# Two-armed manipulator for a spent fuel pool

**Need**
- A contractor must clear rubble from a spent fuel pool that people can't approach. It needs a two-armed hydraulic manipulator that hangs on ropes from its remote handling machine: one hand holds debris, the other cuts it.
- Two units a year. The first trains operators on land and must work there too.

**Work**
- Reach: 1.5 m from each shoulder.
- Holding hand: lifts 68 kg at full reach; grips pieces up to 90 mm.
- Cutting hand: cuts pipe, sheet, cable and 16 mm reinforcing bar; carries 25 kg at the cutter. The cutter can be set down under water, without hands.
- The arms can face any direction while the ropes keep their heading.
- Operators see the work area and both hands, with light.

**Fits the handling machine**
- Six 14 mm ropes with eyes for 25 mm pins come down in pairs to three points, 120° apart. The ropes of a pair are 212 mm apart, 718 mm out from the centre, lean 17° from upright and splay apart.
- Hoist limit: 1.5 t, with everything the hands hold.
- Supply: water-glycol, 38 l/min, 207 bar at most and 160 bar in steady work; 24 V, 700 W.
- Hose ports to ISO 6149.

**Environment and safety**
- 30 m of water, 0 to 50 °C, strong radiation, mostly from below.
- After a power failure or a cut hose, no arm falls and nothing is dropped.
- No rope goes slack in normal work.

**Cost**
- At most €450,000 to make, bought parts included.
- At most €10,000 for tooling in all.

# The design

## What the load asks of each joint

The fingertips stand 880 + 415 + 130 + 337 = 1,762 mm from the shoulder. The load sits 25 mm short of them, so 68 kg gives 68 × 9.81 × 1.737 = 1,159 N m at the shoulder. The arm's own weight adds about 450, an estimate. The joints must give this at 160 bar:

| Axis | Needs, N m | Gives at 160 bar, N m |
|---|---|---|
| Slew | 80, ramped over 2 s (estimate) | 1,500 |
| Shoulder yaw | no weight, only acceleration | 1,040 |
| Shoulder pitch | 1,600 | 2,000 at its shortest lever |
| Elbow | about 700 | 1,040 |
| Wrist pitch | about 330 with jaws, 420 with the cutter | 460 |
| Wrist yaw | knuckle upright: about 230 with jaws, 340 with the cutter | 460 |
| Wrist roll | 68 kg held 250 mm off axis: 167 | 170 |

The cutter sets the wrist. Its 25 kg load gives 25 × 9.81 × 1.022 = 251 N m, and the tool's own 22 kg or so takes most of the rest.

## Hanging on ropes that can't push

| Choice | Taken | Rejected | Why |
|---|---|---|---|
| Facing the work | frame slews under a still deck | turn the deck by its ropes | the ropes would lose their heading |
| Valves | in a box on the slewing frame | on the deck | 14 arm functions would take 28 hoses across the slew; this takes five |
| Balance | thick walls on the valve box | thin box and a separate weight | the same steel shields the boards |
| Shoulder pitch | cylinder | double-vane actuator | 1,040 N m against 1,600 |
| Elbow | two vanes, 124° | one vane, more travel | 460 N m against 700 |

The rope positions fix a six-sided deck 1,600 mm across. The arms stand 895 mm in front of the slew axis. The valve box stands 595 mm behind it, with walls of 40 mm and a floor of 50 mm toward the fuel. These weigh 36.5 dm³ × 7.9 = 290 kg and give 1.7 kN m against the arms.

A sealed slewing ring with 92 internal teeth meets a 17-tooth pinion. The motor's 300 N m becomes 1,620, or 1,500 after losses. A fixed stop would cost part of the turn, so a lug on the frame swings a hanging dog, which blocks it 4° past either half turn. Hoses cross in a two-turn spiral.

The ropes react far less torque than the motor gives: about 170 N m under water before one slackens. So the slew is ramped, and a 0.9 mm bypass orifice lets it run down before the brake sets.

## One barrel for eight actuators

Shoulder yaw, elbow and both wrist axes share one chamber, 86 mm in diameter and 56 mm wide, round a 48 mm hub. A vane bears 19 × 56 mm × 16 MPa = 17 kN at a mean radius of 33.5 mm, which is 570 N m. Seals and bushes leave 460 from one vane and 1,040 from two. One size means one abutment, one set of seals and shared fixtures, which serves the cost limit.

At 207 bar the cap is pushed off with 20.7 × π × (43² − 24²) = 83 kN. Sixteen M5 screws hold it with about 140.

The shoulder cylinder has a 50 mm bore: 31.4 kN on a lever of 72 mm with the arm lowest, 107 mm with it highest. On its longest lever, 155 mm, it stalls at 40.6 kN × 0.155 = 6,300 N m. The crossed roller bearing under the turret bears 7,400.

The shoulders are 650 mm apart and turn 32° inward, so straight arms cross 325 / tan 32° = 520 mm ahead. Both hands can then work on one piece.

With every axis of the cutting arm moving at once, the flow is 19 l/min, half the supply.

## Holding and cutting

The jaws open to 103 mm between their flats. A 39 mm piston round a 22 mm rod pulls 13 kN, and cranks turn this into over 2 kN a finger before friction. Idler links keep the fingers parallel.

The cutter is a hooked shear with a 63 mm ram: 3,117 mm² × 16 MPa = 50 kN. A notch at the blades' root is estimated to give 52 kN, where 13 mm bar takes 51. The stronger ram that 16 mm bar needs will add weight where the wrist has least to spare. A tool changer with a sprung lock lets go only in its stand.

## Materials and processes for two a year

The tooling limit rules out dies, and casting patterns for this many different pieces. Nearly everything we make is cut, turned, milled or welded from stock.

| Pieces | Material | Process | What it asks of the shape |
|---|---|---|---|
| Deck, housing, frame, dry boxes | stainless 304 | laser, plasma, saw, weld | ring seats and sealing faces milled after welding |
| Actuator housings, turrets, yokes | aluminium 7075-T6 | milled, turned | hard anodised where seals run |
| Upper arms, forearms | aluminium 6061-T6 | laser, saw, mill | flat plates round a core; tube with milled sockets |
| Vane shafts, caps, pins, blades | stainless 420 | turned, milled, hardened, ground | grinding stock on running faces |
| Manifolds, rope anchors, jaw body | stainless 316 | milled, turned | drillings reached from outside |
| Line and sleeve clamps | acetal | milled | steel sleeves take the screws' force |

The arms are aluminium because each kilogram at the wrist loads every joint behind it.

Ring, bearings, cylinders, motors, valves, seals, resolvers, cameras, lamps and tool changer are bought.

## Hoses, leads and dry boxes

The manifolds close two windows in the valve box from outside, so its coils stay dry and every hose joint is in the open. The driver boards only feed the coils; the resolvers' converters stay above water. A second dry box on the housing holds terminals and the video multiplexer. Both boxes seal metal to metal round an O-ring and have leak probes.

A sleeve carries the lines past each elbow. On the jaw arm the hoses cross the wrist axes at their centres, so no pose needs more length. On the cutter arm most stand over the wrist in loops.

A camera sits on each wrist. Two more, each with two lamps, hang from brackets on the shoulder beam.

## Order of assembly and service

1. Weld deck and frame; machine their seats.
2. On the frame, bolt on the manifolds, plug in the coils, close the covers.
3. On the deck, fit the stop dog, the rope anchors with their ropes, the motor and the ring, then the frame.
4. Lay the lines in the housing, then close it with its lid and the top box.
5. Pressure-test each actuator on the bench, build each arm from base to wrist with its cameras, then add shear and jaws.
6. Connect the arms' hoses and leads; flush, bleed, proof-load.

For service, the boards come out on the valve box's end covers, and the slew motor lifts out through the housing floor once the lid is off.

## Check against the brief

The model doesn't yet have the changes called for below before release: it still has the 63 mm ram and the 14 mm notch, with the parts sized for them, and the valve box's 20 mm end covers, and lacks the roll brakes, their control valves that vent at centre, and the tool stand.

- **Reach 1.5 m:** met, 1,762 mm; about 1,740 with the jaws wide open.
- **68 kg and 25 kg:** 68 kg is met by calculation on every axis, though wrist roll turns it only up to 250 mm off its axis. 25 kg isn't shown: wrist pitch gives 460 N m against an estimated 420, before the larger ram and the roll brake add their weight, so the tool must be weighed, and lightened if it takes more. To be proof-loaded.
- **Grip 90 mm:** met, 103 mm.
- **Pipe, sheet, cable:** to be tested.
- **16 mm bar:** missed. It takes 51 × (16/13)² = 77 kN; the notch gives about 67 even at 207 bar. The limit is about 13 mm, itself to be tested, as 160 bar gives 52 kN against 51. Before release the ram must grow to an 80 mm bore, with a cage to suit, and the 14 mm notch must widen, which moves the bar from 30 to an estimated 36 mm off the pivot. That gives 67 × (80/63)² × 30/36 = 90 kN at 207 bar but only 70 at 160, so the cut takes about 180 bar; to be tested. Blades, pins and bushes must be worked out again for that force, and the wrist for the added weight, as its pitch axis has only 40 N m in hand for the ram and the roll brake together.
- **Setting the cutter down:** not shown. The stand must still be designed, to carry the tool by its rest ring and press the changer's plungers, and then tested.
- **Any direction:** met, 180° either way.
- **View and light:** four cameras, four lamps; to be tested.
- **Work on land:** the joints' loads are worked out in air; the lamps' cooling there is to be tested.
- **Ropes' places and pins:** met, 212 mm apart, 718 mm out, 17° from upright, 25 mm pins.
- **1.5 t:** estimated at 1,100 kg plus 93 kg held. Even 200 kg more would pass; to be weighed.
- **Supply:** met, 19 of 38 l/min with one arm's every axis moving, and 24 × 28 + 7 × 0.7 = 677 of 700 W.
- **ISO 6149 ports:** met on the manifolds and the actuators we make, M10×1; the bought supply filter, slew motor and hose junctions are specified with ISO 6149 ports too, as a maker left to choose may send another thread. The bought shoulder cylinders, tool changer and shear check valve are specified with M10×1 threads only, and have still to be ordered with ISO 6149 ports, as that thread is also made for other seals.
- **30 m, 0 to 50 °C, radiation:** to be tested. The valve box's end covers are only 20 mm thick, and acetal and PTFE age with dose. The dose must be worked out, the covers thickened to suit, and the acetal and PTFE parts given a service life or another material.
- **Nothing falls:** missed at wrist roll. Valves on the actuators hold pitch, elbow, wrists and jaws; to be tested. Wrist roll has no such valve, so after a cut hose a heavy off-centre piece may swing round in the hand and, in training on land, hit someone. Before release each roll unit must get a spring brake that the motor's pressure releases, as the motor leaks too much inside for a valve alone to hold the piece. Its control valve must then vent both hoses at centre, so that the brake sets; the brake makes the wrist longer and heavier, and its hold is to be tested.
- **No slack rope:** the lightest keeps an estimated 380 N in air and 150 N under water; to be tested. If a tool is driven against something fixed, the slew motor can overpower the ropes. The hoists' load cells must then stop it, which the buyer has still to confirm. Shoulder yaw can overpower the ropes too, with 1,040 N m against 170, and lacks the slew's bypass; its ramp and its sudden stop must be worked out before release, and a bypass added if the stop would slacken a rope.
- **Two a year:** met with stock and general machines.
- **Cost:** not costed, and nor is the tooling; both must be priced, against €450,000 and €10,000. The common barrel, stock material and absence of dies serve it.

The double vanes also limit elbow and shoulder yaw to 124°, the price of their torque.

design.py (build123d, millimetres) builds the pieces and their assembly, and ends with product, the parts list, where each made piece names the folder of its shop programs. Its other words: bodies: what moves as one, the first standing still; joins: how the copies of a body hold; joints: a tree, each at 0 in the pose drawn; stops: copies that meet at the end of a range; loops: pins that close a linkage; couples: gears, screws, belts and cables; followers: pushed along until they touch; cables: drawn only; order: each copy with the way it comes from, and how far; show: about six seconds of the product at work; stands: false if it is held, hung or bolted down; mounted: what a wall, door or bench holds; pushed: stays until it is moved on; part_of: the larger machine; yearly: how many are made in a year; spec: the ratings, loads, sizes and flows of such a product; drives: what moves each axis; tools: tool points with their payload. Part 1 of 5:

FILE: design.py
"""Rope-suspended dual-arm hydraulic manipulator that clears rubble from a fuel pool."""

import math
from collections import defaultdict

from build123d import *


# ---------------------------------------------------------------- sizes
# Deck, with its top face at DECK_Z
DECK_Z, DECK_LONG, DECK_SHORT, DECK_T, DECK_HOLE = 643, 1255, 345, 10, 490
RIM, RIM_WALL, MITRE = 70, 4, 30
SKIRT_W, SKIRT_H, SKIRT_T = 40, 100, 8
DECK_DEPTH = DECK_T + RIM + SKIRT_H
TO_CORNER = (2 * DECK_LONG + DECK_SHORT) / (2 * math.sqrt(3))
TO_SIDE = (DECK_LONG + 2 * DECK_SHORT) / (2 * math.sqrt(3))
CORNERS, SIDES = (0, 120, 240), (60, 180, 300)
ANCHOR_X, ANCHOR_Y, ANCHOR_R, ANCHOR_H, ANCHOR_SLOT, ANCHOR_PIN_Z, ANCHOR_SEAT = 106, 718, 67, 150, 40, 70, 60
ANCHOR_WASHER_D, ANCHOR_WASHER_T = 56, 25  # it bridges the spigot's hole under the screw's full preload
ROPE_D, ROPE_LEAN, ROPE_HEADING, ROPE_LENGTH, SOCKET_LENGTH = 14, 17, 17, 1550, 240
EYE_ALONG, EYE_IN = 360, 95
BULKHEADS = [(260, -275), (305, -250), (372, -150), (430, -30), *[(-345 - 25 * k, -225 + 43 * k) for k in range(6)]]
RETURN_BULKHEAD, GLAND_L, GLAND_W, GLAND_T = BULKHEADS[3], 380, 100, 8
GLAND_PLATES = {"left": (-30, 382, 40, BULKHEADS[:4]), "right": (210, 411, -102, BULKHEADS[4:])}  # heading, distance out, shift along the side, what it carries
GLAND_SCREWS = [(s * (GLAND_W / 2 - 9), 45 * k) for s in (-1, 1) for k in range(-4, 5)]
PILLAR_D, PILLAR_WALL, PILLAR_H, PILLAR_R = 114.3, 4, 230, 390
RISER_ANGLE, RISER_D = 30, 80  # lines rise to the housing inside this pillar
TRAY_Z, TRAY_T, TRAY_R, TRAY_LANES, BULKHEAD_TAIL = DECK_Z - 115, 5, 325, (358, 376, 396, 420), 44

# Housing on the pillars, and what stands on its lid
DRUM_R, DRUM_STRAIGHT, DRUM_Y, DRUM_H, DRUM_T, DRUM_PLATE = 450, 150, 55, 370, 3, 6
FLOOR_Z = DECK_Z + PILLAR_H + DRUM_PLATE
LID_Z = FLOOR_Z + DRUM_H + DRUM_PLATE
RAIL_W, RAIL_T = 30, 20
RAIL_ANGLES = (-170, -132.5, -95, -57.5, -20, 17.5, 65, 115, 162.5)
GUIDE_ANGLES, GUIDE_W, GUIDE_H, GUIDE_T = (-20, 17.5, 162.5), 60, 30, 4
CLAMP_PITCH, CLAMP_W, CLAMP_FOOT, CLAMP_LINE, CLAMP_HEIGHTS = 48, 36, 10, 7, (88, 232)
LIMITER_D = 8  # steel sleeves take the screws' force off the plastic clamps
CLAMP_ROWS = {-170: 2, -132.5: 2, -95: 2, -57.5: 1}
NECK_D, NECK_WALL, NECK_H, NECK_HOLE, TOP_FLANGE_D, TOP_FLANGE_T, NECK_FOOT = 220, 4, 293, 25, 300, 20, 6
# Both dry boxes are sealed at one atmosphere; 30 m of water stress their plates to 110 MPa at most.
# Their joints close metal to metal, on faces that are milled after welding, round an O-ring in a groove
CORD, CORD_GROOVE, CORD_DEPTH, CORD_BEND, FACING = 3, 4, 2.3, 12, 2
BOX_AT, BOX_TURN, BOX_L, BOX_W, BOX_H, BOX_T, BOX_END, BOX_LIP = (-98, -258), -12, 360, 290, 182, 10, 8, 14
BOX_FOOT, BOX_FOOT_L, BOX_FOOT_WALL, BOX_BASE, BOX_RIM = 50, 200, 3, 12, 8
BOX_WINDOW, BOX_SEAL = (BOX_L - 2 * BOX_END, BOX_W - 2 * BOX_END), (BOX_L - 4, BOX_W - 4)
HOOD_Z = BOX_RIM - FACING
BOX_SCREWS = [(k * (BOX_L / 2 + 7) / 4, s * (BOX_W / 2 + 7)) for k in range(-4, 5) for s in (-1, 1)] + [(s * (BOX_L / 2 + 7), y) for s in (-1, 1) for y in (-80, -20, 40, 100)]
BOX_GLANDS = [(x, -125) for x in (-110, -60, -10, 40, 90, 140)]
BOX_SOCKETS = [(y, 32) for y in (-110, -50, 10)]
BOX_UNITS, UNIT_EARS, BOX_PROBE = (-30, 70), 105, (-145, -112)
FILTER_AT, FILTER_EARS = (0, 480), 75

# Slew drive
SLEW_MODULE, RING_TEETH, PINION_TEETH, PINION_W, BACKLASH = 5, 92, 17, 42, 0.3
RING_D, RING_RACE, RING_H, RING_OUTER_PCD, RING_INNER_PCD, RING_BOLTS, SEAT_T = 616, 544, 56, 590, 505, 12, 20
RING_Z = DECK_Z - DECK_T - SEAT_T - RING_H
MOTOR_R, MOTOR_ANGLE, MOTOR_D, MOTOR_EARS, MOTOR_SEAT, MOTOR_FLANGE, MOTOR_TOP = SLEW_MODULE * (RING_TEETH - PINION_TEETH) / 2, -45, 100, 66, 15, 12, 195
SLEW_BYPASS = 0.9  # the orifice across the motor's lines
REGISTER, REGISTER_PLAY, WELL_DRAINS = 5, 0.1, (-35, 0, 35, 145, 180, 215)
STOP_R, STOP_DROP, STOP_ROOF, STOP_W, STOP_PIN, STOP_SWING = 358, 42, 25, 56, 20, 40
DOG_L, DOG_W, DOG_T, DOG_HORN, LUG_W, LUG_T, LUG_DROP = 85, 30, 20, 40, 24, 15, 69

# Slewing frame and valve box
ROLLER_NIP = 0.1  # each ring of the turret bearing stands so far out of its seat, for its clamp to press on
SHOULDER_X, SHOULDER_Y, SHOULDER_Z, BASE_DROP = 325, -895, DECK_Z - 220, 158 + ROLLER_NIP
PAD_Z, PAD_T = SHOULDER_Z - BASE_DROP, 20
BEAM_L, BEAM_W, BEAM_H, BEAM_Y, FRAME_WALL = 800, 120, 100, -730, 4
MEMBER_W, MEMBER_H, FRAME_W, FRAME_REAR, FRAME_T, REAR_T, CROSS_Y = 60, 120, 740, 450, 6, 20, 172
MEMBER_L = FRAME_REAR - BEAM_Y - BEAM_W / 2
DIAPHRAGM_T, DIAPHRAGM_SNIPE = 8, 8
FRAME_Z = PAD_Z + MEMBER_H + FRAME_T
HUB_D, HUB_WALL, HUB_FLANGE, COLUMN_H, KEY_HOLE = 457.2, 6, 20, 540, 24
HUB_H = RING_Z - HUB_FLANGE - FRAME_Z
CASE_L, CASE_W, CASE_H, CASE_Z, CASE_RIM, CASE_COVER = 920, 250, 320, DECK_Z - 610, 13, 20
CASE_WINDOW, CASE_SEAL = (CASE_W - 60, CASE_H - 60), (CASE_W - 44, CASE_H - 44)
# The walls shield the boards all round, most toward the fuel below. Behind the slew axis, they also balance the arms:
# at full reach and load the lightest rope keeps 380 N in air and 150 N under water, where 170 N m about the slew axis would slacken it
CASE_T, CASE_FLOOR, CASE_ROOF = 40, 50, 40
CASE_SCREWS = [(x * (CASE_W / 2 - 11), y * (CASE_H / 2 - 11)) for x in (-1, 0, 1) for y in (-1, 0, 1) if x or y]
CASE_EYES = [(x * (CASE_L / 2 - 45), y * (CASE_H / 2 - 55)) for x in (-1, 1) for y in (-1, 1)]
CASE_SOCKETS, CASE_PROBE = [(x, z) for z in (90, 140, 190) for x in (-22, 22)], (CASE_L / 2 - 60, 0)
SLEEVES, TRUNK_Y, TRUNK_Z = {"right": 54, "loop": 56, "left": 38}, 260, CASE_Z + 180
MANIFOLD_L, MANIFOLD_W, MANIFOLD_H, MANIFOLD_X, MANIFOLD_Z, COIL_WINDOW = 172, 148, 80, 160, 128, (146, 94)
MANIFOLD_SEAL, MANIFOLD_SEAT = (COIL_WINDOW[0] + 13, COIL_WINDOW[1] + 13), (MANIFOLD_W + 8, MANIFOLD_L + 8)
MANIFOLD_BOLTS = [(x, y) for x in (-72, 0, 72) for y in (-65, 65)]
VALVE_XS, VALVE_Y, WORK_PORTS, GALLERIES, GALLERY_D, CAVITY_LEAD = (-54, -18, 18, 54), 28, (36.5, 62.5), (18, 50), 7.5, 0.8
CAVITY = [(18.5, 21), (16, 34), (14.5, 47), (13, 56), (10, 66)]  # diameter and depth of each step of a four-way M20x1.5 cavity: B, P, A, the nose, T
BOARD_L, BOARD_W, BOARD_T, BOARD_LIFT = 190, 100, 1.6, 10
BOARD_HOLES = [(x * (BOARD_L / 2 - 5), y * (BOARD_W / 2 - 5)) for x in (-1, 0, 1) for y in (-1, 1)]
VALVE_PLUGS, SUPPLY_PLUG, SIGNAL_PLUG = [(21 * (k - 3.5), 34) for k in range(8)], (-60, -38), (40, -38)

# Arm
UPPER_ARM, FOREARM, KNUCKLE, FINGERTIP = 880, 415, 130, 337
LINK_W, BARREL_R, CHEEK_GAP, CHEEK_T, SIDE_T = 90, 55, 1, 12, 15
HALF, INSIDE = LINK_W / 2, LINK_W / 2 + CHEEK_GAP
OUTSIDE = INSIDE + SIDE_T
BASE_R, BASE_T, BASE_TAIL, BASE_W, CLAMP_RING_T, CLAMP_RING_PCD = 104, 50, 225, 130, 10, 195
BASE_BOLTS = [(-x, y) for x in (125, 165, 205) for y in (-40, 40)]
TURRET_R, TURRET_TOP, TURRET_RIM, BASE_GRIP = 75, -82, HALF + 0.5, 27
TURRET_Z = TURRET_TOP - TURRET_RIM
SEAL_LEAD_L, SEAL_LEAD_ANGLE, SEAL_LEAD_R = 6, 20, 2  # the rotary seal goes on over the turret's top: a lead-in to ISO 3601-2, both edges rounded
SEAL_RUNOUT_L, SEAL_RUNOUT_R = 1.5, 0.5  # the same taper below the seal's track, where the hard coat would chip off a sharp edge
SEAL_TAPER = math.tan(math.radians(SEAL_LEAD_ANGLE))
# Crossed roller bearing RB12025 and its shoulders. It bears 7,400 N m: the loaded arm gives 1,600, the stalled cylinder 6,300 at most
ROLLER_BORE, ROLLER_D, ROLLER_W, ROLLER_INNER, ROLLER_OUTER = 120, 180, 25, 133, 164
INNER_CLAMP_BORE, INNER_CLAMP_T, INNER_CLAMP_PCD = 80, 15, 104
# The bearing's pocket is sealed and packed with grease, through one port until it comes out of the relief valve in the other
GREASE_PORT, RELIEF_PORT, BASE_LEAD, BASE_NECK, TURRET_SEAL_Z, CLAMP_REBATE = (0, -55), (0, 55), (-32, 0), 7, 6, 185.4
YOKE_R, YOKE_FOOT, YOKE_SLOT, YOKE_SOLE = 34, -50, 64, 73
YOKE_BOLTS = [(x, y) for x in (-61, 61) for y in (-20, 20)]
YOKE_DOWELS, DIMPLE_D, DIMPLE = [(-64, 0), (64, 0)], 6.5, 1.5
CYLINDER_FOOT, CYLINDER_EYE, CYLINDER_PIN = (105, -114), (535, -22), 20
YOKE_KNEE, YOKE_KNEE_R = (135, -55), 45  # the ears are 48 deep where they bend round the turret's edge
ROOT_R, APEX, CROOK, BELLY, ARM_WALL = 40, (785, 128), (725, 14), [(170, -48), (560, -48)], 16
CORE = [BELLY[1], (812, 47), (835, 95), APEX, (560, 103)]
CORE_WINDOW, CORE_DOWELS = [(614, 0), (772, 59), (772, 104), (614, 86)], [(590, -10), (590, 80), (797, 84)]
CORE_DOWEL_D, CORE_DOWEL_L, CORE_DOWEL_HOLE, CORE_DOWEL_SEAT = 20, 55, 19.97, 10  # the dowels carry the arm's twist from the sides into the core, and butt in its middle
HOSE_WAY, HOSE_BEND, HOSE_LOOP = 18, 30, (405, 11)  # the shoulder cylinder's hoses, inside the upper arm
BACK_FROM, BACK_TO, BACK_SCREWS, LUMP_X, LUMP_SCREWS = 60, 566, (80, 230, 370, 510), 375, 30
PANELS = [[(400, -32), (505, -32), (505, 8), (400, 8)], [(400, 18), (525, 18), (525, 83), (400, 69)],
          [(570, -27), (606, -13), (652, 97), (570, 88)], [(619, -8), (700, 22), (700, 102), (665, 98)]]
PANEL_DEPTH, ARM_STRAP_X, STRAP_W = 3, 553, 10
TORQUE_ANGLE, TORQUE_SCREWS, TORQUE_T, TORQUE_SINK = 155, (100, 130, 160), 15, 7.5
TUBE_WALL, SOCKET_DEPTH = 12, 42
HOLDING_T, HOLDING_H, CYLINDER_PAD = 16, 20, (-38, 170)
SENSOR_R, SENSOR_H, SENSOR_PCD = 39, 37, 62
FOREARM_PANELS, FOREARM_HOLE_X, FOREARM_STRAP_X = ((70, 160), (232, 345)), 285, 209
FERRULE_Z, FERRULE_L = 80, 40
SLEEVE_X, SLEEVE_OUT, SLEEVE_BORE, SLEEVE_W, SLEEVE_SCREWS, SLEEVE_FOOT = 187, 45, 56, 40, 41, 16

# Vane actuators: the shaft lies along Z, the cap at +Z, the tail toward +X.
# A vane gives 570 N m at 160 bar, less 8% for its seals; a single one also presses its shaft aside, which costs 60 N m in the bushes
CHAMBER_R, HUB_R, CHAMBER_W, JOURNAL_R, BUSH_R, BUSH_L, CAP_T = 43, 24, 56, 20, 22, 10, 10
VANE_T, VANE_FILLET, VANE_STOP, DOWEL_X, DOWEL_Y, HEX_AF, CAP_PCD = 12, 8.5, 27, 36, 6, 34, 99
CAP_SEAT, CAP_GAP, CAP_SINK_D, CAP_SINK = CHAMBER_R + 2, 0.2, 9, 5.5  # the cap bottoms on a land round the chamber, so its flange stands clear
SEAL_GROOVE, SEAL_DEPTH, SEAL_FROM, SEAL_W, SEAL_PROUD, HUB_SEAL = 4, 3, 21.5, 2.8, 0.6, 2
TAIL_FROM, TAIL_TO, TAIL_SCREW_X, TAIL_ROW, PORT_Y, SIDE_PORT_X = 34, 72, 54, (-25.5, -8.5, 8.5, 25.5), 15, 64
CYLINDER_PORTS, LOAD_PORT, LOAD_SENSOR_H = [(s * PORT_Y, CYLINDER_PAD[1]) for s in (-1, 1)], (-PORT_Y, CYLINDER_PAD[1] - 26), 38
TAIL = HALF - CAP_T
CHAMBER = CHAMBER_W / 2
VANE_R, VANE_END = CHAMBER_R - 0.1, CHAMBER - 0.15
CROSS_DRILLINGS, CROSS_D = ((18, 18), (162, 4)), 4  # angle and height
FEED_R, FEED_ANGLES = 10, (30, 150)
GLAND_R, DOWEL_L, DOWEL_DEPTH, WRIST_STOP, STOP_DOWEL_R, STOP_DOWEL_D = JOURNAL_R + 0.05, 70, 7.3, 91, 35, 8
RESOLVER_IN, RESOLVER_OUT, RESOLVER_DEPTH = 31, 38, 7
PLAY = 0.025  # a side, off the shaft
HARD_COAT = 0.025  # what hard anodising adds to a face; the seals run on it in the vane chambers, on the turret and in the swivel
DOWEL_HOLE, PIN_HOLE, YOKE_DOWEL_HOLE, CROSS_PIN_HOLE, LINK_PIN_HOLE = 5.97, 7.97, 9.97, 9.97, 15.97  # press fits for dowels of 6 to 16
TAIL_HALF, TAIL_UNDER = HALF - 2 * PLAY, TAIL - 8 * PLAY
RING_GROOVE, BACKED_GROOVE, RING_DEPTH = 3.15, 4.15, 2  # for O-rings of 2.5 cord, alone and with a back-up ring
THIN_GROOVE, THIN_DEPTH = 2.5, 1.5  # for O-rings of 2 cord
PORT_CONES = {10: (11.1, 1.6, 12), 20: (21.8, 2.4, 15)}  # ISO 6149-1: mouth, depth and angle of the O-ring's cone

# Roll unit, jaws and tool: Z counts from the wrist yaw axis
ROLL_REAR, ROLL_STEP, ROLL_FLAT, ROLL_TAPER, ROLL_FRONT, FLANGE_Z = 59, 106, 107, 134, 170, 182
ROLL_R, COLLAR_SEAT, NOSE_R, RETAINER_PCD, FLANGE_PCD = 56, 52, 50, 89, 52
ROLL_SCREWS = [(x, y) for x in (70, 88) for y in (-24, 24)]
SPINDLE_R, SPINDLE_NECK, SPINDLE_BUSH, SPINDLE_WASHER, SPINDLE_SEAL_Z, JAW_BORE_R = 37.5, 32.5, 30, 1.5, 175.5, 19.5
GEROTOR_FROM, GEROTOR_TO, GEROTOR_AF, GEROTOR_R, GEROTOR_STAR, GEROTOR_PEGS, GEROTOR_PORT_X = 101, 129, 24, 40, 27, [(0, -32), (0, 32)], 24
GEROTOR_SCREWS, GEROTOR_SINK = [(x, y) for x in (-12, 12) for y in (-31, 31)], 5.5
RETAINER_FROM, RETAINER_SEAL_Z, END_FLOAT = ROLL_FRONT - 7, ROLL_FRONT - 3.5, 0.4
SPINDLE_FROM, SPINDLE_TO, PILOT_FROM = GEROTOR_TO + SPINDLE_WASHER, RETAINER_FROM - SPINDLE_WASHER, FLANGE_Z - 10
SWIVEL_RINGS, JAW_PORTS, ROLL_PORTS, DRAIN_PORT, ROLL_LEAD, PORT_FLAT = (80.5, 89.5, 98.5), ((-8, 85), (8, 94)), ((-15, 93), (15, 93)), (0, 83), (8, 67), 50
SWIVEL_BORE, PASSAGE_X, PASSAGE_D, JAW_BORE_FLOOR, PLUG_L = 11.5, 4.6, 7, 141, 3.5
SWIVEL_GAP = 0.15  # the swivel lies between the spindle's two bushes and strays 0.07 at most in their play, so it never bears
SWIVEL_FROM, TAIL_BUSH_FROM, TAIL_BUSH_R, TAIL_BUSH_L = 78, 72, 10, 5
STAB_FROM, STAB_SEAL_Z, TOOL_PORTS, CHANGER_DOWEL = 156, 161, [(-10, 0), (10, 0)], [(0, 52)]
JAW_PIVOT, IDLER_OFFSET, JAW_LINK, JAW_SHUT, JAW_OPEN = (220, 20), (-12, 18), 62, -5, 48
JAW_SLOT, JAW_FLOOR, JAW_FLAT, JAW_TOP, JAW_BOSS, FINGER_W, FINGER_L, PISTON_PIN = 28.2, 194, 24, 231, 8, 45, 56, 68
CROSS_PIN, SLIDE_L, SLIDE_W, TONGUE_FROM, TONGUE_TO = 10, 13, 14, PISTON_PIN - 28, PISTON_PIN + 13
ROD_R, PISTON_T, PISTON_BOSS, TONGUE_T = 11, 7, 10, 8
VEE_X, VEE_W, VEE_DEPTH, SERRATIONS, TOOTH_DEPTH = 28, 24, 7, (43.5, 46.5, 49.5, 52.5), 1.3
JAW_MID = (JAW_SHUT + JAW_OPEN) / 2
FINGER_FACE = -JAW_PIVOT[1] - JAW_LINK * math.sin(math.radians(JAW_SHUT))
ADAPTOR_TO, MASTER_TO, COLLAR_FROM, COLLAR_WEB, COLLAR_TO, NECK_TO, PLATE_FROM, PLATE_TO = 198, 240, 262, 276, 318, 417, 700, 720
ADAPTOR_R, CHANGER_R, MASTER_PCD, COLLAR_PCD, NECK_PCD, CAGE_PCD, CAGE_ROD = 65, 75, 104, 132, 90, 144, 16
COLLAR_R, REST_BORE, REST_T, REST_PCD, KEY_POCKET = 95, 156, 6, 173, (22, 18, 4)
GUARD_AT, GUARD_D, GUARD_L, GUARD_NOTCH = (100, 34), 10, 432, 12
HEAD_R, HEAD_SLOT, HEAD_SEAT, HEAD_WINDOW, SHEAR_PIVOT, SHEAR_TIP, BLADE_PIN = 33, 30.4, 28, (755, 815), 865, 103, 25
BLADE_BUSH, BUSH_FLANGE_D, BUSH_FLANGE_T = 28, 35, 1.5
BLADE_SCREW, BLADE_WASHER_T, RAM_STUD, RAM_PITCH = 12, 6, 14, 1.5
PIVOT_SLOT = HEAD_SLOT + 2 * BUSH_FLANGE_T - 0.1
HEAD_SCREWS = [(x, y) for x in (-11, 11) for y in (-23, 23)]
RAM_SCREWS = [(x, y) for x in (-30, 30) for y in (-30, 30)]
BLADE_T, BLADE_EAR, BLADE_OPEN, BLADE_SHUT, BITE_X, BITE_R, BEVEL_H, SHEAR_LINK, CROSSHEAD_PIN, CROSSHEAD_BACK = 15, (-28, 52), 28, -26, 63, 24, 13, 63, 25, 20
NOTCH_X, NOTCH_R, BLADE_HUB, EAR_L, EAR_R, FORK_W, FORK_ANGLE, LINK_PIN, LINK_BUSH, RAM_BORE = 30, 7, 28, 32, 15, 14, 151, 16, 18, 63

# Cameras
POST_X, POST_Y, BRACKET_T, BRACKET_SCREWS = 160, -880, 25, [(-18, 130), (18, 130)]
HEAD_D, HEAD_L, HEAD_BOLTS, TILT_Z, CAMERA_OUT = 52, 180, 31, 155, 66
CAMERA_D, CAMERA_L, LAMP_L, LAMPS, HOLDER_T, COLLAR_W, COLLAR_PAD = 50, 200, 170, [(50, -36), (50, 36)], 20, 24, 76
SADDLE_W, SADDLE_L, SADDLE_SINK, SADDLE_SCREWS, YOKE_AT = 28, 42, 7, [(0, -14.5), (0, 14.5)], 36
TILT_END, CAMERA_SOCKET, CAMERA_STAB = 14, 8.4, 11  # the tilt shaft's end holds a keyed socket for the plug on the camera's side
HEAD_SOCKET, PLUG_H, PLUG_STUD = (HEAD_D / 2 + 2, 24), 22, 9

# Pose, degrees. Arms: shoulder yaw, shoulder pitch, elbow, wrist pitch, wrist yaw, wrist roll
SLEW = -10
POSE = {"right": (-16, 26, -91, 57, 17, 0), "left": (47, 17, -30, -79, -7, 0)}
JAW_ANGLE, BLADE_ANGLE = 0, 6
BEAM_CAMERA = {"right": (119, 75), "left": (-49, -88)}  # pan, tilt
WRIST_CAMERA = {"right": (135, -147, 101), "left": (20, -174, 148)}  # place round the wrist, pan, tilt

PITCH = {3: 0.5, 4: 0.7, 5: 0.8, 6: 1, 8: 1.25, 10: 1.5, 12: 1.75, 16: 2, 20: 2.5}
CLEAR = {3: 3.4, 4: 4.5, 5: 5.5, 6: 6.6, 8: 9, 10: 11, 12: 13.5, 16: 17.5, 20: 22}
CAP_HEAD = {3: (5.5, 2.5), 4: (7, 3), 5: (8.5, 4), 6: (10, 5), 8: (13, 6), 10: (16, 8), 12: (18, 10), 16: (24, 14), 20: (30, 17)}
BUTTON_HEAD = {6: (10.5, 3.3, 4), 8: (14, 4.4, 5), 12: (21, 6.6, 8)}
UP, DOWN = (Align.CENTER, Align.CENTER, Align.MIN), (Align.CENTER, Align.CENTER, Align.MAX)
CUT = Mode.SUBTRACT
CENTRE = [(0, 0)]


# ---------------------------------------------------------------- features that many pieces share
def polar(r, angle, about=(0, 0)):
    return about[0] + r * math.cos(math.radians(angle)), about[1] + r * math.sin(math.radians(angle))


def swung(point, angle, about=(0, 0)):
    return polar(math.hypot(*point), heading((0, 0), point) + angle, about)


def heading(a, b):
    return math.degrees(math.atan2(b[1] - a[1], b[0] - a[0]))


def bolt_circle(d, count, first=0):
    return [polar(d / 2, first + 360 * k / count) for k in range(count)]


def tangent(point, centre, r, side):
    """Where a line from the point touches the circle."""
    return polar(r, heading(centre, point) + side * math.degrees(math.acos(r / math.dist(point, centre))), centre)


def inset(points, by):
    """The corners of an anticlockwise polygon, moved in."""
    moved = []
    for a, b, c in zip(points[-1:] + points, points, points[1:] + points):
        turn = (heading(b, c) - heading(a, b) + 180) % 360 - 180
        moved.append(polar(by / math.cos(math.radians(turn / 2)), heading(a, b) + turn / 2 + 90, b))
    return moved


def span(x0, x1, y0, y1, mode=Mode.ADD, r=0):
    """A rectangle in the open sketch."""
    with Locations(((x0 + x1) / 2, (y0 + y1) / 2)):
        if r:
            RectangleRounded(abs(x1 - x0), abs(y1 - y0), r, mode=mode)
        else:
            Rectangle(abs(x1 - x0), abs(y1 - y0), mode=mode)


def block(x0, x1, y0, y1, z0, z1, mode=Mode.ADD):
    with Locations(((x0 + x1) / 2, (y0 + y1) / 2, (z0 + z1) / 2)):
        Box(abs(x1 - x0), abs(y1 - y0), abs(z1 - z0), mode=mode)


def discs(points, d, mode=Mode.ADD):
    with Locations(*points):
        Circle(d / 2, mode=mode)


def hollow_corners(sketch):
    """The corners of an outline in which a cutter leaves its radius."""
    face = sketch.faces()[0]
    return [v for v in face.outer_wire().vertices() if sum(face.is_inside((*polar(0.2, 15 * k + 4, (v.X, v.Y)), 0)) for k in range(24)) > 13]


def half_section(profile):
    """Corners (r, z), or (r, z, radius) where one is rounded."""
    with BuildSketch(Plane.XZ) as section:
        Polygon(*[p[:2] for p in profile], align=None)
        for r, z, radius in [p for p in profile if len(p) == 3]:
            fillet(section.vertices().sort_by_distance((r, z, 0))[0], radius)
    return section.sketch


def turn(profile, mode=Mode.ADD):
    revolve(half_section(profile), Axis.Z, mode=mode)


def sleeve(r0, r1, z0, z1):
    return [(r0, z0), (r1, z0), (r1, z1), (r0, z1)]


def groove(r, z, width=RING_GROOVE, depth=RING_DEPTH):
    return [(r, z - width / 2), (r - depth, z - width / 2), (r - depth, z + width / 2), (r, z + width / 2)]


def on_face(side, level, points):
    """Places on the face that looks toward side, Z out of it. Points: the two other coordinates, in the order x, y, z."""
    k, out = "XYZ".index(side[1]), [0, 0, 0]
    out[k] = 1 if side[0] == "+" else -1
    return [Plane((*p[:k], level, *p[k:]), x_dir=(0, 1, 0) if k == 0 else (1, 0, 0), z_dir=out).location for p in points]


def drill(side, level, points, d, depth):
    with Locations(*on_face(side, level, points)):
        Cylinder(d / 2, depth, align=DOWN, mode=CUT)


def tap(side, level, points, m, depth, pitch=None):
    """A blind thread, its core hole three pitches deeper."""
    pitch = pitch or PITCH[m]
    drill(side, level, points, m, depth)
    drill(side, level, points, round(m - pitch + 0.01, 1), depth + 3 * pitch)


def ream(side, level, points, d, depth):
    """A blind seat for a dowel, its pilot hole a little deeper."""
    drill(side, level, points, d, depth + 0.3)
    drill(side, level, points, round(d - 0.2, 1), depth + 1.3)


def counterbore(side, level, points, m, through, d, depth):
    drill(side, level, points, CLEAR[m], through)
    drill(side, level, points, d, depth)


def lead_in(side, level, points, d, size=0.5):
    with Locations(*on_face(side, level, points)):
        Cone(d / 2 - size, d / 2 + size, 2 * size, align=DOWN, mode=CUT)


def cones(side, level, points, profile):
    """A round hollow at each point; its profile counts from the face."""
    for place in on_face(side, level, points):
        add(place * revolve(half_section(profile), Axis.Z, mode=Mode.PRIVATE), mode=CUT)


def seal_cone(side, level, points, m):
    mouth, depth, angle = PORT_CONES[m]
    cones(side, level, points, [(0, 0), (0, -depth - 0.5), (m / 2, -depth - 0.5), (mouth / 2 - depth * math.tan(math.radians(angle)), -depth), (mouth / 2, 0)])


def port(side, level, points, d, depth):
    """ISO 6149 port M10x1, and the drilling behind it."""
    tap(side, level, points, 10, 10, 1)
    seal_cone(side, level, points, 10)
    drill(side, level, points, d, depth)


def hexagon(af, z, within=0, corner=0):
    """A hexagon, or what lies between it and a circle."""
    with BuildSketch(Plane.XY.offset(z)) as outline:
        if within:
            Circle(within)
        RegularPolygon(af / 2, 6, major_radius=False, rotation=corner, mode=CUT if within else Mode.ADD)
    return outline.sketch


def hex_socket(z, depth, corner=0):
    """Broached for a shaft's end, through a pilot a little over the flats."""
    extrude(hexagon(HEX_AF, z, corner=corner), depth, mode=CUT)
    drill("-Z", z, CENTRE, HEX_AF + 1, depth)


def teeth(count, root, tip, backlash):
    """An outline of 20 degree involute teeth, one of them on +X."""
    pitch_r, pressure = SLEW_MODULE * count / 2, math.radians(20)
    base = pitch_r * math.cos(pressure)
    start = max(base, root)

    def half(r):
        roll = math.acos(base / r)
        return math.degrees(math.pi / 2 / count - backlash / 2 / pitch_r + math.tan(pressure) - pressure - math.tan(roll) + roll)

    radii = [start + (tip - start) * f for f in (0, 0.1, 0.3, 0.6, 1)]
    with BuildSketch() as outline:
        with BuildLine():
            edges = []
            for k in range(count):
                a, b = 360 * k / count, 360 * (k + 1) / count
                edges += [Edge.make_spline([Vector(polar(r, a + s * half(r))) for r in radii]) for s in (-1, 1)]
                edges.append(Edge.make_three_point_arc(*[polar(tip, a + s * half(tip)) for s in (-1, 0, 1)]))
                edges.append(Edge.make_three_point_arc(polar(root, a + half(start)), polar(root, (a + b) / 2), polar(root, b - half(start))))
                if root < start:
                    edges += [Edge.make_line(polar(root, a + s * half(start)), polar(start, a + s * half(start))) for s in (-1, 1)]
            add(edges)
        make_face()
        if root < start:
            fillet([v for v in outline.vertices() if abs(math.hypot(v.X, v.Y) - root) < 0.01], SLEW_MODULE / 2)
    return outline.sketch


def turned(profile):
    with BuildPart() as piece:
        turn(profile)
    return piece.part


def pipe(d, wall, length):
    return turned(sleeve(d / 2 - wall, d / 2, 0, length))


def box_tube(w, h, wall, length, mitre=0):
    """Along X about its middle; mitres shorten it toward +Y."""
    with BuildPart() as tube:
        with BuildSketch(Plane.YZ):
            RectangleRounded(w, h, wall)
            Rectangle(w - 2 * wall, h - 2 * wall, mode=CUT)
        extrude(amount=length / 2 + w, both=True)
        for s in (-1, 1):
            split(bisect_by=Plane((s * length / 2, 0, 0), z_dir=(s * polar(1, mitre)[0], polar(1, mitre)[1], 0)), keep=Keep.BOTTOM)
    return tube.part


def panel(w, h, t, r=0, holes=(), d=0, window=None):
    with BuildPart() as plate:
        with BuildSketch():
            span(-w / 2, w / 2, -h / 2, h / 2, r=r)
            if window:
                RectangleRounded(*window, 8, mode=CUT)
            if holes:
                discs(holes, d, CUT)
        extrude(amount=t)
    return plate.part


def cord_groove(size, z):
    """For an O-ring that is laid round a rectangle."""
    with BuildSketch(Plane.XY.offset(z)) as band:
        for wider, mode in ((CORD_GROOVE, Mode.ADD), (-CORD_GROOVE, CUT)):
            RectangleRounded(size[0] + wider, size[1] + wider, CORD_BEND + wider / 2, mode=mode)
    extrude(band.sketch, -CORD_DEPTH, mode=CUT)


def sealing_face(window, seal, z):
    """A plate's margin, milled and grooved; the middle that is left enters the rim's window."""
    with BuildSketch(Plane.XY.offset(z)) as margin:
        Rectangle(2 * window[0], 2 * window[1])
        RectangleRounded(window[0] - 3, window[1] - 3, 8, mode=CUT)
    extrude(margin.sketch, -FACING, mode=CUT)
    cord_groove(seal, z - FACING)


def pin_profile(d, grip, head):
    r = d / 2 - PLAY
    return [(0, -grip), (r - 1, -grip), (r, 1 - grip), (r, 0), (head / 2, 0), (head / 2, 4), (head / 2 - 1, 5), (0, 5)]


def headed_pin(profile, m=8, depth=20):
    """Kept by a washer and a screw at its far end."""
    with BuildPart() as pin:
        turn(profile)
        tap("-Z", profile[0][1], CENTRE, m, depth)
    return pin.part


# ---------------------------------------------------------------- deck
ANCHORS = [(swung((s * ANCHOR_X, -ANCHOR_Y), a), a - 90 + s * (90 - ROPE_HEADING)) for a in CORNERS for s in (-1, 1)]
EYES = [(swung((s * EYE_ALONG, EYE_IN - TO_SIDE), a), a + 90 + s * 35) for a in SIDES for s in (-1, 1)]
RISER = polar(PILLAR_R, RISER_ANGLE)
OUTER_BOLTS, INNER_BOLTS = bolt_circle(RING_OUTER_PCD, RING_BOLTS), bolt_circle(RING_INNER_PCD, RING_BOLTS, 5)
ANCHOR_PROFILE = [(0, -9), (19, -9), (19.8, -8.2), (19.8, 0), (ANCHOR_R, 0), (ANCHOR_R, ANCHOR_H, 52), (0, ANCHOR_H)]
ANCHOR_WASHER_PROFILE = sleeve(CLEAR[16] / 2, ANCHOR_WASHER_D / 2, 0, ANCHOR_WASHER_T)
ANCHOR_PIN_PROFILE = pin_profile(25, 2 * ANCHOR_SEAT + 0.3, 34)


def make_deck_plate():
    with BuildPart() as plate:
        with BuildSketch():
            Polygon(*[swung((s * DECK_SHORT / 2, -TO_CORNER), a) for a in CORNERS for s in (-1, 1)], align=None)
            Circle(DECK_HOLE / 2, mode=CUT)
            discs([at for at, _ in ANCHORS], 40, CUT)
            discs([at for at, _ in EYES], CLEAR[16], CUT)
            discs([RISER], RISER_D, CUT)
            discs(BULKHEADS, 30, CUT)
        extrude(amount=DECK_T)
        drill("+Z", DECK_T, [swung((out + x, along + y), a) for a, out, along, _ in GLAND_PLATES.values() for x, y in GLAND_SCREWS], 6, DECK_T)
    return plate.part


def gland_plate(a, out, along, bulkheads):
    with BuildPart() as plate:
        add(panel(GLAND_W, GLAND_L, GLAND_T, 5, GLAND_SCREWS, CLEAR[6]))
        for at in bulkheads:
            drill("+Z", GLAND_T, [swung(at, -a, (-out, -along))], 22 if at == RETURN_BULKHEAD else 16, GLAND_T)
    return plate.part


def make_left_gland_plate():
    return gland_plate(*GLAND_PLATES["left"])


def make_right_gland_plate():
    return gland_plate(*GLAND_PLATES["right"])


def rim_length(side):
    return side - RIM * math.tan(math.radians(MITRE))


def make_long_rim():
    return box_tube(RIM, RIM, RIM_WALL, rim_length(DECK_LONG), MITRE)


def make_short_rim():
    return box_tube(RIM, RIM, RIM_WALL, rim_length(DECK_SHORT), MITRE)


def skirt_length(side):
    return side - 2 * SKIRT_W * math.tan(math.radians(MITRE))


def skirt(side, buffer):
    with BuildPart() as angle:
        with BuildSketch(Plane.YZ):
            span(0, SKIRT_W, 0, SKIRT_T)
            span(0, SKIRT_T, 0, SKIRT_H)
        extrude(amount=side / 2 + 1, both=True)
        for s in (-1, 1):
            split(bisect_by=Plane((s * skirt_length(side) / 2, 0, 0), z_dir=(s * polar(1, MITRE)[0], -polar(1, MITRE)[1], 0)), keep=Keep.BOTTOM)
        if buffer:
            drill("-Z", 0, [(0, SKIRT_W - 16)], 10, SKIRT_T)
    return angle.part


def make_long_skirt():
    return skirt(DECK_LONG, True)


def make_short_skirt():
    return skirt(DECK_SHORT, False)


SEAT_BORE, SEAT_D = DECK_HOLE + 10, RING_D + 24


def make_ring_seat():
    """Its face and register, and the motor's bore, are cut in the welded deck; the gears' centres then stray 0.2 of the 0.8 that their backlash allows."""
    with BuildPart() as seat:
        turn(sleeve(SEAT_BORE / 2, SEAT_D / 2, -REGISTER, SEAT_T))
        drill("-Z", -REGISTER, CENTRE, RING_D + REGISTER_PLAY, REGISTER)
        drill("-Z", 0, OUTER_BOLTS, 12, SEAT_T)
    return seat.part


def make_motor_plate():
    with BuildPart() as plate:
        with BuildSketch():
            Polygon((-68, -130), (60, -130), (120, -60), (120, 60), (60, 130), (-68, 130), align=None)
            Circle(MOTOR_D / 2, mode=CUT)
        extrude(amount=MOTOR_SEAT)
        lead_in("+Z", MOTOR_SEAT, CENTRE, MOTOR_D)
        drill("-Z", 0, [(0, -MOTOR_EARS), (0, MOTOR_EARS)], 12, MOTOR_SEAT)
    return plate.part


STOP_PIN_PROFILE = pin_profile(STOP_PIN, STOP_W + 0.3, 28)


def make_slew_stop_clevis():
    with BuildPart() as clevis:
        block(-55, 55, -23, STOP_DROP, -STOP_W / 2, STOP_W / 2)
        block(-55, 55, -23, STOP_ROOF, -DOG_T / 2 - 0.5, DOG_T / 2 + 0.5, CUT)
        drill("+Z", STOP_W / 2, CENTRE, STOP_PIN, STOP_W)
    return clevis.part


def make_slew_stop_dog():
    """It hangs in the way of the frame's lug, which swings it either way until a horn meets the clevis, 4 degrees past the half turn."""
    horn = 90 - STOP_SWING + math.degrees(math.asin((STOP_ROOF - DOG_W / 2) / DOG_HORN))
    with BuildPart() as dog:
        with BuildSketch() as outline:
            Circle(STOP_ROOF - 3)
            for length, angle in ((DOG_L, -90), (DOG_HORN, -90 - horn), (DOG_HORN, horn - 90)):
                with Locations(polar(length / 2, angle)):
                    SlotCenterToCenter(length, DOG_W, rotation=angle)
            fillet(hollow_corners(outline.sketch_local), 5)
        extrude(amount=DOG_T / 2, both=True)
        drill("+Z", DOG_T / 2, CENTRE, STOP_PIN + 0.5, DOG_T)
    return dog.part


def make_slew_stop_pin():
    return headed_pin(STOP_PIN_PROFILE)


def make_slew_stop_lug():
    with BuildPart() as lug:
        with BuildSketch():
            upper = [(STOP_R + 14, LUG_W / 2), (STOP_R - 18, LUG_W / 2), (HUB_D / 2, 80), (0, 80)]
            Polygon(*[(x, -y) for x, y in upper[::-1]], *upper, align=None)
            Circle(HUB_D / 2, mode=CUT)
            discs([(RING_INNER_PCD / 2, 0)], KEY_HOLE, CUT)
        extrude(amount=LUG_T)
    return lug.part


def make_riser_tray():
    """The lines from the bulkheads to the riser lie on it, tied through its drain holes, and the stop lug passes beneath. X points to the skirt that it is welded to."""
    skirt_face, facing = TO_SIDE - SKIRT_W, GLAND_PLATES["left"][0]
    with BuildPart() as tray:
        with BuildSketch():
            Polygon((0, 0), (290, -170), (skirt_face, -170), (skirt_face, 230), (250, 400), (140, 400), align=None)
            Circle(TRAY_R, mode=CUT)
            discs([polar(r, a - facing) for r in (TRAY_R + 17, TRAY_R + 120) for a in range(-40, RISER_ANGLE + 1, 10)], 12, CUT)
        extrude(amount=TRAY_T)
    return tray.part


def make_rope_anchor():
    with BuildPart() as anchor:
        turn(ANCHOR_PROFILE)
        with BuildSketch(Plane.YZ):
            span(-ANCHOR_SLOT / 2, ANCHOR_SLOT / 2, 30, ANCHOR_H + 20, r=10.5)
        extrude(amount=ANCHOR_R, both=True, mode=CUT)
        drill("+Y", ANCHOR_R, [(0, ANCHOR_PIN_Z)], 25, 2 * ANCHOR_R)
        for side, s in (("+Y", 1), ("-Y", -1)):
            drill(side, s * ANCHOR_R, [(0, ANCHOR_PIN_Z)], 38, ANCHOR_R - ANCHOR_SEAT)
        tap("-Z", -9, CENTRE, 16, 25)
    return anchor.part


def make_anchor_washer():
    return turned(ANCHOR_WASHER_PROFILE)


def make_anchor_pin():
    return headed_pin(ANCHOR_PIN_PROFILE)


def make_pillar():
    return pipe(PILLAR_D, PILLAR_WALL, PILLAR_H)


# ---------------------------------------------------------------- housing and top box
def round_drum(r, angle):
    """A point r from the centre of the housing's front or rear arc."""
    return polar(r, angle, (0, DRUM_Y + math.copysign(DRUM_STRAIGHT / 2, angle)))


LID_INLETS, INLET_D = [(185, 70), (195, 480)], 32
LID_SCREWS = [round_drum(DRUM_R + RAIL_T / 2, a) for a in RAIL_ANGLES[:1] + RAIL_ANGLES[2:]]  # the second rail lies under the top box


def make_housing_floor():
    with BuildPart() as floor:
        with BuildSketch():
            with Locations((0, DRUM_Y)):
                SlotCenterToCenter(DRUM_STRAIGHT, 2 * (DRUM_R + RAIL_T), rotation=90)
            Circle(NECK_D / 2 + 5, mode=CUT)
            discs([RISER], RISER_D, CUT)
            with Locations(polar(MOTOR_R, MOTOR_ANGLE)):  # the slew motor lifts out through here
                SlotOverall(2 * MOTOR_EARS + 44, MOTOR_D + 14, rotation=MOTOR_ANGLE + 90, mode=CUT)
        extrude(amount=DRUM_PLATE)
        drill("+Z", DRUM_PLATE, [(FILTER_AT[0] + s * FILTER_EARS, FILTER_AT[1]) for s in (-1, 1)], 6, DRUM_PLATE)
    return floor.part


def make_housing_shell():
    with BuildPart() as shell:
        with BuildSketch():
            SlotCenterToCenter(DRUM_STRAIGHT, 2 * DRUM_R, rotation=90)
            SlotCenterToCenter(DRUM_STRAIGHT, 2 * (DRUM_R - DRUM_T), rotation=90, mode=CUT)
            span(-2 * DRUM_R, 2 * DRUM_R, -2 * DRUM_R, 0, CUT)
        extrude(amount=DRUM_H)
    return shell.part


def make_housing_rail():
    with BuildPart() as rail:
        Box(RAIL_T, RAIL_W, DRUM_H, align=UP)
        tap("+Z", DRUM_H, CENTRE, 8, 17)
        tap("+X", RAIL_T / 2, [(0, z + s * CLAMP_PITCH / 2) for z in CLAMP_HEIGHTS for s in (-1, 1)], 6, 13.5)
    return rail.part


def make_housing_lid():
    with BuildPart() as lid:
        with BuildSketch():
            with Locations((0, DRUM_Y)):
                SlotCenterToCenter(DRUM_STRAIGHT, 2 * (DRUM_R + RAIL_T), rotation=90)
            Circle(NECK_D / 2 - 10, mode=CUT)
            discs(LID_SCREWS, CLEAR[8], CUT)
            discs(LID_INLETS, INLET_D, CUT)
        extrude(amount=DRUM_PLATE)
    return lid.part


def make_cable_guide():
    with BuildPart() as guide:
        with BuildSketch(Plane.YZ):
            span(-GUIDE_W / 2, GUIDE_W / 2, 0, GUIDE_H)
            span(GUIDE_T - GUIDE_W / 2, GUIDE_W / 2 - GUIDE_T, GUIDE_T, GUIDE_H, CUT)
        extrude(amount=DRUM_H)
        drill("-Z", 0, GUIDE_HOLES, CLEAR[6], GUIDE_T)
    return guide.part


GUIDE_HOLES = [(CLAMP_HEIGHTS[0] - CLAMP_PITCH / 2, 0), (CLAMP_HEIGHTS[1] + CLAMP_PITCH / 2, 0)]


def make_line_clamp():
    with BuildPart() as clamp:
        with BuildSketch(Plane.XY.offset(-CLAMP_W / 2)) as outline:
            span(-CLAMP_PITCH - 15, CLAMP_PITCH + 15, 0, CLAMP_FOOT)
            for x in (-CLAMP_PITCH, 0, CLAMP_PITCH):
                span(x - 15, x + 15, 0, 26, r=9)
            fillet(hollow_corners(outline.sketch_local), 3.2)
            for x in (-CLAMP_PITCH, 0, CLAMP_PITCH):
                with Locations((x, 0)):
                    SlotCenterToCenter(2 * CLAMP_LINE, 2 * CLAMP_LINE, rotation=90, mode=CUT)
        extrude(amount=CLAMP_W)
        drill("-Y", 0, [(s * CLAMP_PITCH / 2, 0) for s in (-1, 1)], LIMITER_D + 0.1, CLAMP_FOOT)
    return clamp.part

def make_neck():
    with BuildPart() as neck:
        turn(sleeve(NECK_D / 2 - NECK_WALL, NECK_D / 2, 0, NECK_H))
        drill("+X", NECK_D / 2, [(0, NECK_H - NECK_HOLE)], NECK_HOLE, 2 * NECK_WALL)
    return neck.part


def make_neck_foot():
    return turned(sleeve(NECK_D / 2 + 0.5, TOP_FLANGE_D / 2, 0, NECK_FOOT))


def make_top_flange():
    with BuildPart() as flange:
        with BuildSketch():
            Circle(TOP_FLANGE_D / 2)
            discs(bolt_circle(255, 12), 15, CUT)
            discs(bolt_circle(130, 10) + bolt_circle(50, 3), 22, CUT)
        extrude(amount=TOP_FLANGE_T)
    return flange.part


def make_top_box_foot():
    return box_tube(30, BOX_FOOT, BOX_FOOT_WALL, BOX_FOOT_L)


def make_top_box_base():
    with BuildPart() as base:
        with BuildSketch():
            RectangleRounded(BOX_L + 2 * BOX_LIP, BOX_W + 2 * BOX_LIP, 6)
        extrude(amount=BOX_BASE)
        sealing_face(BOX_WINDOW, BOX_SEAL, BOX_BASE)
        drill("+Z", BOX_BASE, BOX_SCREWS, 5, BOX_BASE)
        drill("+Z", BOX_BASE, [*BOX_GLANDS, BOX_PROBE], 16, BOX_BASE)
        tap("+Z", BOX_BASE, [(s * UNIT_EARS, y) for s in (-1, 1) for y in BOX_UNITS], 4, 7.2)
    return base.part


def make_top_box_rim():
    return panel(BOX_L + 2 * BOX_LIP, BOX_W + 2 * BOX_LIP, BOX_RIM, 6, BOX_SCREWS, CLEAR[5], BOX_WINDOW)


def make_top_box_hood():
    return panel(BOX_L, BOX_W, BOX_T)


def make_top_box_side():
    return panel(BOX_L - 2 * BOX_END, BOX_H - BOX_T, BOX_END)


def top_box_end(sockets):
    with BuildPart() as end:
        with BuildSketch():
            span(-BOX_W / 2, BOX_W / 2, 0, BOX_H - BOX_T)
        extrude(amount=BOX_END)
        if sockets:
            drill("+Z", BOX_END, sockets, 16, BOX_END)
    return end.part


def make_top_box_end():
    return top_box_end([])


def make_top_box_socket_end():
    return top_box_end(BOX_SOCKETS)


# ---------------------------------------------------------------- slewing frame and valve box
PINION_TIP, KEYWAY_TO = SLEW_MODULE * (PINION_TEETH / 2 + 1), 15.8
PINION_PROFILE = [(12.5, 0), (PINION_TIP, 0), (PINION_TIP, PINION_W), (13.5, PINION_W), (12.5, PINION_W - 1)]


def make_slew_pinion():
    with BuildPart() as pinion:
        extrude(teeth(PINION_TEETH, PINION_TIP - 2.25 * SLEW_MODULE, PINION_TIP, BACKLASH), PINION_W, dir=(0, 0, 1))
        drill("+Z", PINION_W, CENTRE, 25, PINION_W)
        lead_in("+Z", PINION_W, CENTRE, 25, 1)
        block(0, KEYWAY_TO, -4, 4, 0, PINION_W, CUT)  # DIN 6885 keyway for a 25 mm shaft
    return pinion.part


HUB_BORE = HUB_D - 24


def make_hub_flange():
    """Its face and register are cut in the welded frame."""
    with BuildPart() as flange:
        turn(sleeve(HUB_BORE / 2, RING_RACE / 2 + 8, 0, HUB_FLANGE + REGISTER))
        drill("+Z", HUB_FLANGE + REGISTER, CENTRE, RING_RACE + REGISTER_PLAY, REGISTER)
        drill("-Z", 0, INNER_BOLTS, CLEAR[12], HUB_FLANGE)
    return flange.part


def make_hub_tube():
    return pipe(HUB_D, HUB_WALL, HUB_H)


def make_hose_column():
    return pipe(NECK_D, NECK_WALL, COLUMN_H)


def make_frame_plate():
    with BuildPart() as plate:
        with BuildSketch():
            span(5 - FRAME_W / 2, FRAME_W / 2 - 5, BEAM_Y - BEAM_W / 2 + 25, HUB_D / 2 + 55, r=10)
            Circle(NECK_D / 2 - 10, mode=CUT)
            discs(bolt_circle(RING_INNER_PCD, RING_BOLTS), KEY_HOLE, CUT)  # the hub's screws and their key go in here
            discs([polar(HUB_D / 2 - HUB_WALL - 26, a) for a in WELL_DRAINS], 40, CUT)  # the well round the hose column drains and is rinsed here
        extrude(amount=FRAME_T)
    return plate.part


def make_shoulder_beam():
    return box_tube(BEAM_W, BEAM_H, FRAME_WALL, BEAM_L)


def make_beam_diaphragm():
    """It stands in the beam in line with a side member's outer wall, and keeps the beam square under an arm's moment. The beam vents and drains past its corners."""
    with BuildPart() as diaphragm:
        with BuildSketch() as outline:
            Rectangle(BEAM_W - 2 * FRAME_WALL, BEAM_H - 2 * FRAME_WALL)
            chamfer(outline.vertices(), DIAPHRAGM_SNIPE)
        extrude(amount=DIAPHRAGM_T)
    return diaphragm.part


def make_side_member():
    return box_tube(MEMBER_W, MEMBER_H, FRAME_WALL, MEMBER_L)


def make_cross_member():
    return box_tube(MEMBER_W, MEMBER_H, FRAME_WALL, FRAME_W - 2 * MEMBER_W)


def make_beam_pad():
    with BuildPart() as pad:
        Box(BEAM_L, BEAM_W, PAD_T, align=UP)
        for s in (-1, 1):
            drill("-Z", 0, [(s * SHOULDER_X + y, SHOULDER_Y - BEAM_Y - x) for x, y in BASE_BOLTS], 16, PAD_T)
            drill("-Z", 0, [(s * POST_X + x, POST_Y - BEAM_Y + y) for x, y in BRACKET_SCREWS], 8, PAD_T)
    return pad.part


def make_rear_plate():
    return panel(FRAME_W + 20, MEMBER_H + 10, REAR_T, 5)


WINDOWS = [(s * MANIFOLD_X, MANIFOLD_Z - CASE_H / 2) for s in (-1, 1)]


def make_valve_box_front():
    """The manifolds close its two windows from outside, so that only coils are in the box and every hose joint is in the open."""
    with BuildPart() as front:
        with BuildSketch():
            Rectangle(CASE_L, CASE_H)
            with Locations(*WINDOWS):
                RectangleRounded(*COIL_WINDOW[::-1], 8, mode=CUT)
        extrude(amount=CASE_T)
        with BuildSketch(Plane.XY.offset(CASE_T)):
            with Locations(*WINDOWS):
                RectangleRounded(*MANIFOLD_SEAT, 10.5)
        extrude(amount=-FACING, mode=CUT)
        tap("+Z", CASE_T - FACING, [(u + y, v + x) for u, v in WINDOWS for x, y in MANIFOLD_BOLTS], 8, 22.5)
        drill("+Z", CASE_T, [(x, z - CASE_H / 2) for x, z in CASE_SOCKETS], 16, CASE_T)
        tap("+Z", CASE_T, CASE_EYES, 20, 20)  # for lifting eyes
    return front.part


def make_valve_box_back():
    return panel(CASE_L, CASE_H, CASE_T)


def make_valve_box_floor():
    with BuildPart() as floor:
        Box(CASE_L, CASE_W - 2 * CASE_T, CASE_FLOOR, align=UP)
        tap("+Z", CASE_FLOOR, [CASE_PROBE], 16, 15, 1.5)
    return floor.part


def make_valve_box_roof():
    return panel(CASE_L, CASE_W - 2 * CASE_T, CASE_ROOF)


def make_valve_box_rim():
    return panel(CASE_W, CASE_H, CASE_RIM, 3, CASE_SCREWS, 6, CASE_WINDOW)


def make_valve_box_cover():
    with BuildPart() as cover:
        add(panel(CASE_W, CASE_H, CASE_COVER, 3, CASE_SCREWS, CLEAR[6]))
        sealing_face(CASE_WINDOW, CASE_SEAL, CASE_COVER)
        tap("+Z", CASE_COVER, [(y, x) for x, y in BOARD_HOLES], 3, 7.5)  # a driver board comes out on each cover
    return cover.part


VALVES = [(x, s * VALVE_Y) for x in VALVE_XS for s in (-1, 1)]
WORK_PLACES = [(x, z) for x in VALVE_XS for z in WORK_PORTS]
GALLERY_PLACES = [(s * VALVE_Y, z) for s in (-1, 1) for z in GALLERIES]


def make_manifold():
    """The pressure galleries pass round the valves' necks, the return galleries under their noses."""
    with BuildPart() as manifold:
        Box(MANIFOLD_L, MANIFOLD_W, MANIFOLD_H, align=UP)
        tap("+Z", MANIFOLD_H, VALVES, 20, 12.5, 1.5)
        seal_cone("+Z", MANIFOLD_H, VALVES, 20)
        for d, depth in CAVITY:
            drill("+Z", MANIFOLD_H, VALVES, d, depth)
        for (_, mouth), (d, _) in zip(CAVITY, CAVITY[1:4]):  # 30 degree lead-ins for the seals
            cones("+Z", MANIFOLD_H - mouth, VALVES, [(0, 0), (0, -CAVITY_LEAD), (d / 2, -CAVITY_LEAD), (d / 2 + CAVITY_LEAD * math.tan(math.radians(30)), 0)])
        for sign, s in (("+", 1), ("-", -1)):
            port(sign + "Y", s * MANIFOLD_W / 2, WORK_PLACES, 4, MANIFOLD_W / 2 - VALVE_Y)
            port(sign + "X", s * MANIFOLD_L / 2, GALLERY_PLACES, GALLERY_D, MANIFOLD_L / 2)
        drill("+Z", MANIFOLD_H, MANIFOLD_BOLTS, CLEAR[8], MANIFOLD_H)
        cord_groove(MANIFOLD_SEAL, MANIFOLD_H)
    return manifold.part


def make_valve_driver_board():
    return panel(BOARD_L, BOARD_W, BOARD_T, 0, BOARD_HOLES, 3.2)


# ---------------------------------------------------------------- vane actuators
CAP_SCREWS = bolt_circle(CAP_PCD, 16, 11.25)
SEAL_Z, BASE_SEAL_Z = CHAMBER + 4.75, INSIDE + BASE_NECK / 2
FEEDS = [polar(FEED_R, angle) for angle in FEED_ANGLES]
CAP_SEAL_Z = CHAMBER + 4.5
STOP_DOWELS = [polar(STOP_DOWEL_R, s * (180 - WRIST_STOP - math.degrees(math.asin((VANE_T + STOP_DOWEL_D) / 2 / STOP_DOWEL_R)))) for s in (-1, 1)]


def dowels(vanes):
    return [(s * DOWEL_X, y) for s in (1, -1)[:vanes] for y in (-DOWEL_Y, DOWEL_Y)]


def dowel_seats(side, level, vanes):
    """For the abutments' dowels, and for the two on which a single vane stops."""
    drill(side, level, dowels(vanes), 6.1, DOWEL_DEPTH)
    if vanes == 1:
        drill(side, level, STOP_DOWELS, STOP_DOWEL_D + 0.1, DOWEL_DEPTH)


def cap_profile(r):
    spigot, flange = CAP_SEAT - PLAY - HARD_COAT, TAIL + CAP_GAP
    return [(HUB_R, CHAMBER), (spigot - 0.4, CHAMBER), (spigot, CHAMBER + 0.8), *groove(spigot, CAP_SEAL_Z, THIN_GROOVE, THIN_DEPTH), (spigot, flange), (r, flange), (r, HALF - 0.5), (r - 0.5, HALF),
            (BUSH_R + 0.5, HALF), (BUSH_R, HALF - 0.5), (BUSH_R, HALF - BUSH_L), (GLAND_R, HALF - BUSH_L),
            (GLAND_R, CHAMBER + HUB_SEAL + 0.5), (GLAND_R + 0.5, CHAMBER + HUB_SEAL), (HUB_R, CHAMBER + HUB_SEAL)]


def actuator_cap(r, vanes):
    """Its screws press its ground face on the land with 140 kN, of which 207 bar take 80. The chambers so end in a closed corner, and none reaches the O-ring's groove."""
    with BuildPart() as cap:
        turn(cap_profile(r))
        counterbore("+Z", HALF, CAP_SCREWS, 5, CAP_T, CAP_SINK_D, CAP_SINK)
        dowel_seats("-Z", CHAMBER, vanes)
    return cap.part


def make_elbow_cap():
    return actuator_cap(BARREL_R, 2)


def make_wrist_cap():
    return actuator_cap(BARREL_R, 1)


def make_turret_cap():
    return actuator_cap(BARREL_R, 2)


def resolver_recess(z):
    turn(sleeve(RESOLVER_IN - 1, RESOLVER_OUT + 0.1, z, z + RESOLVER_DEPTH), CUT)
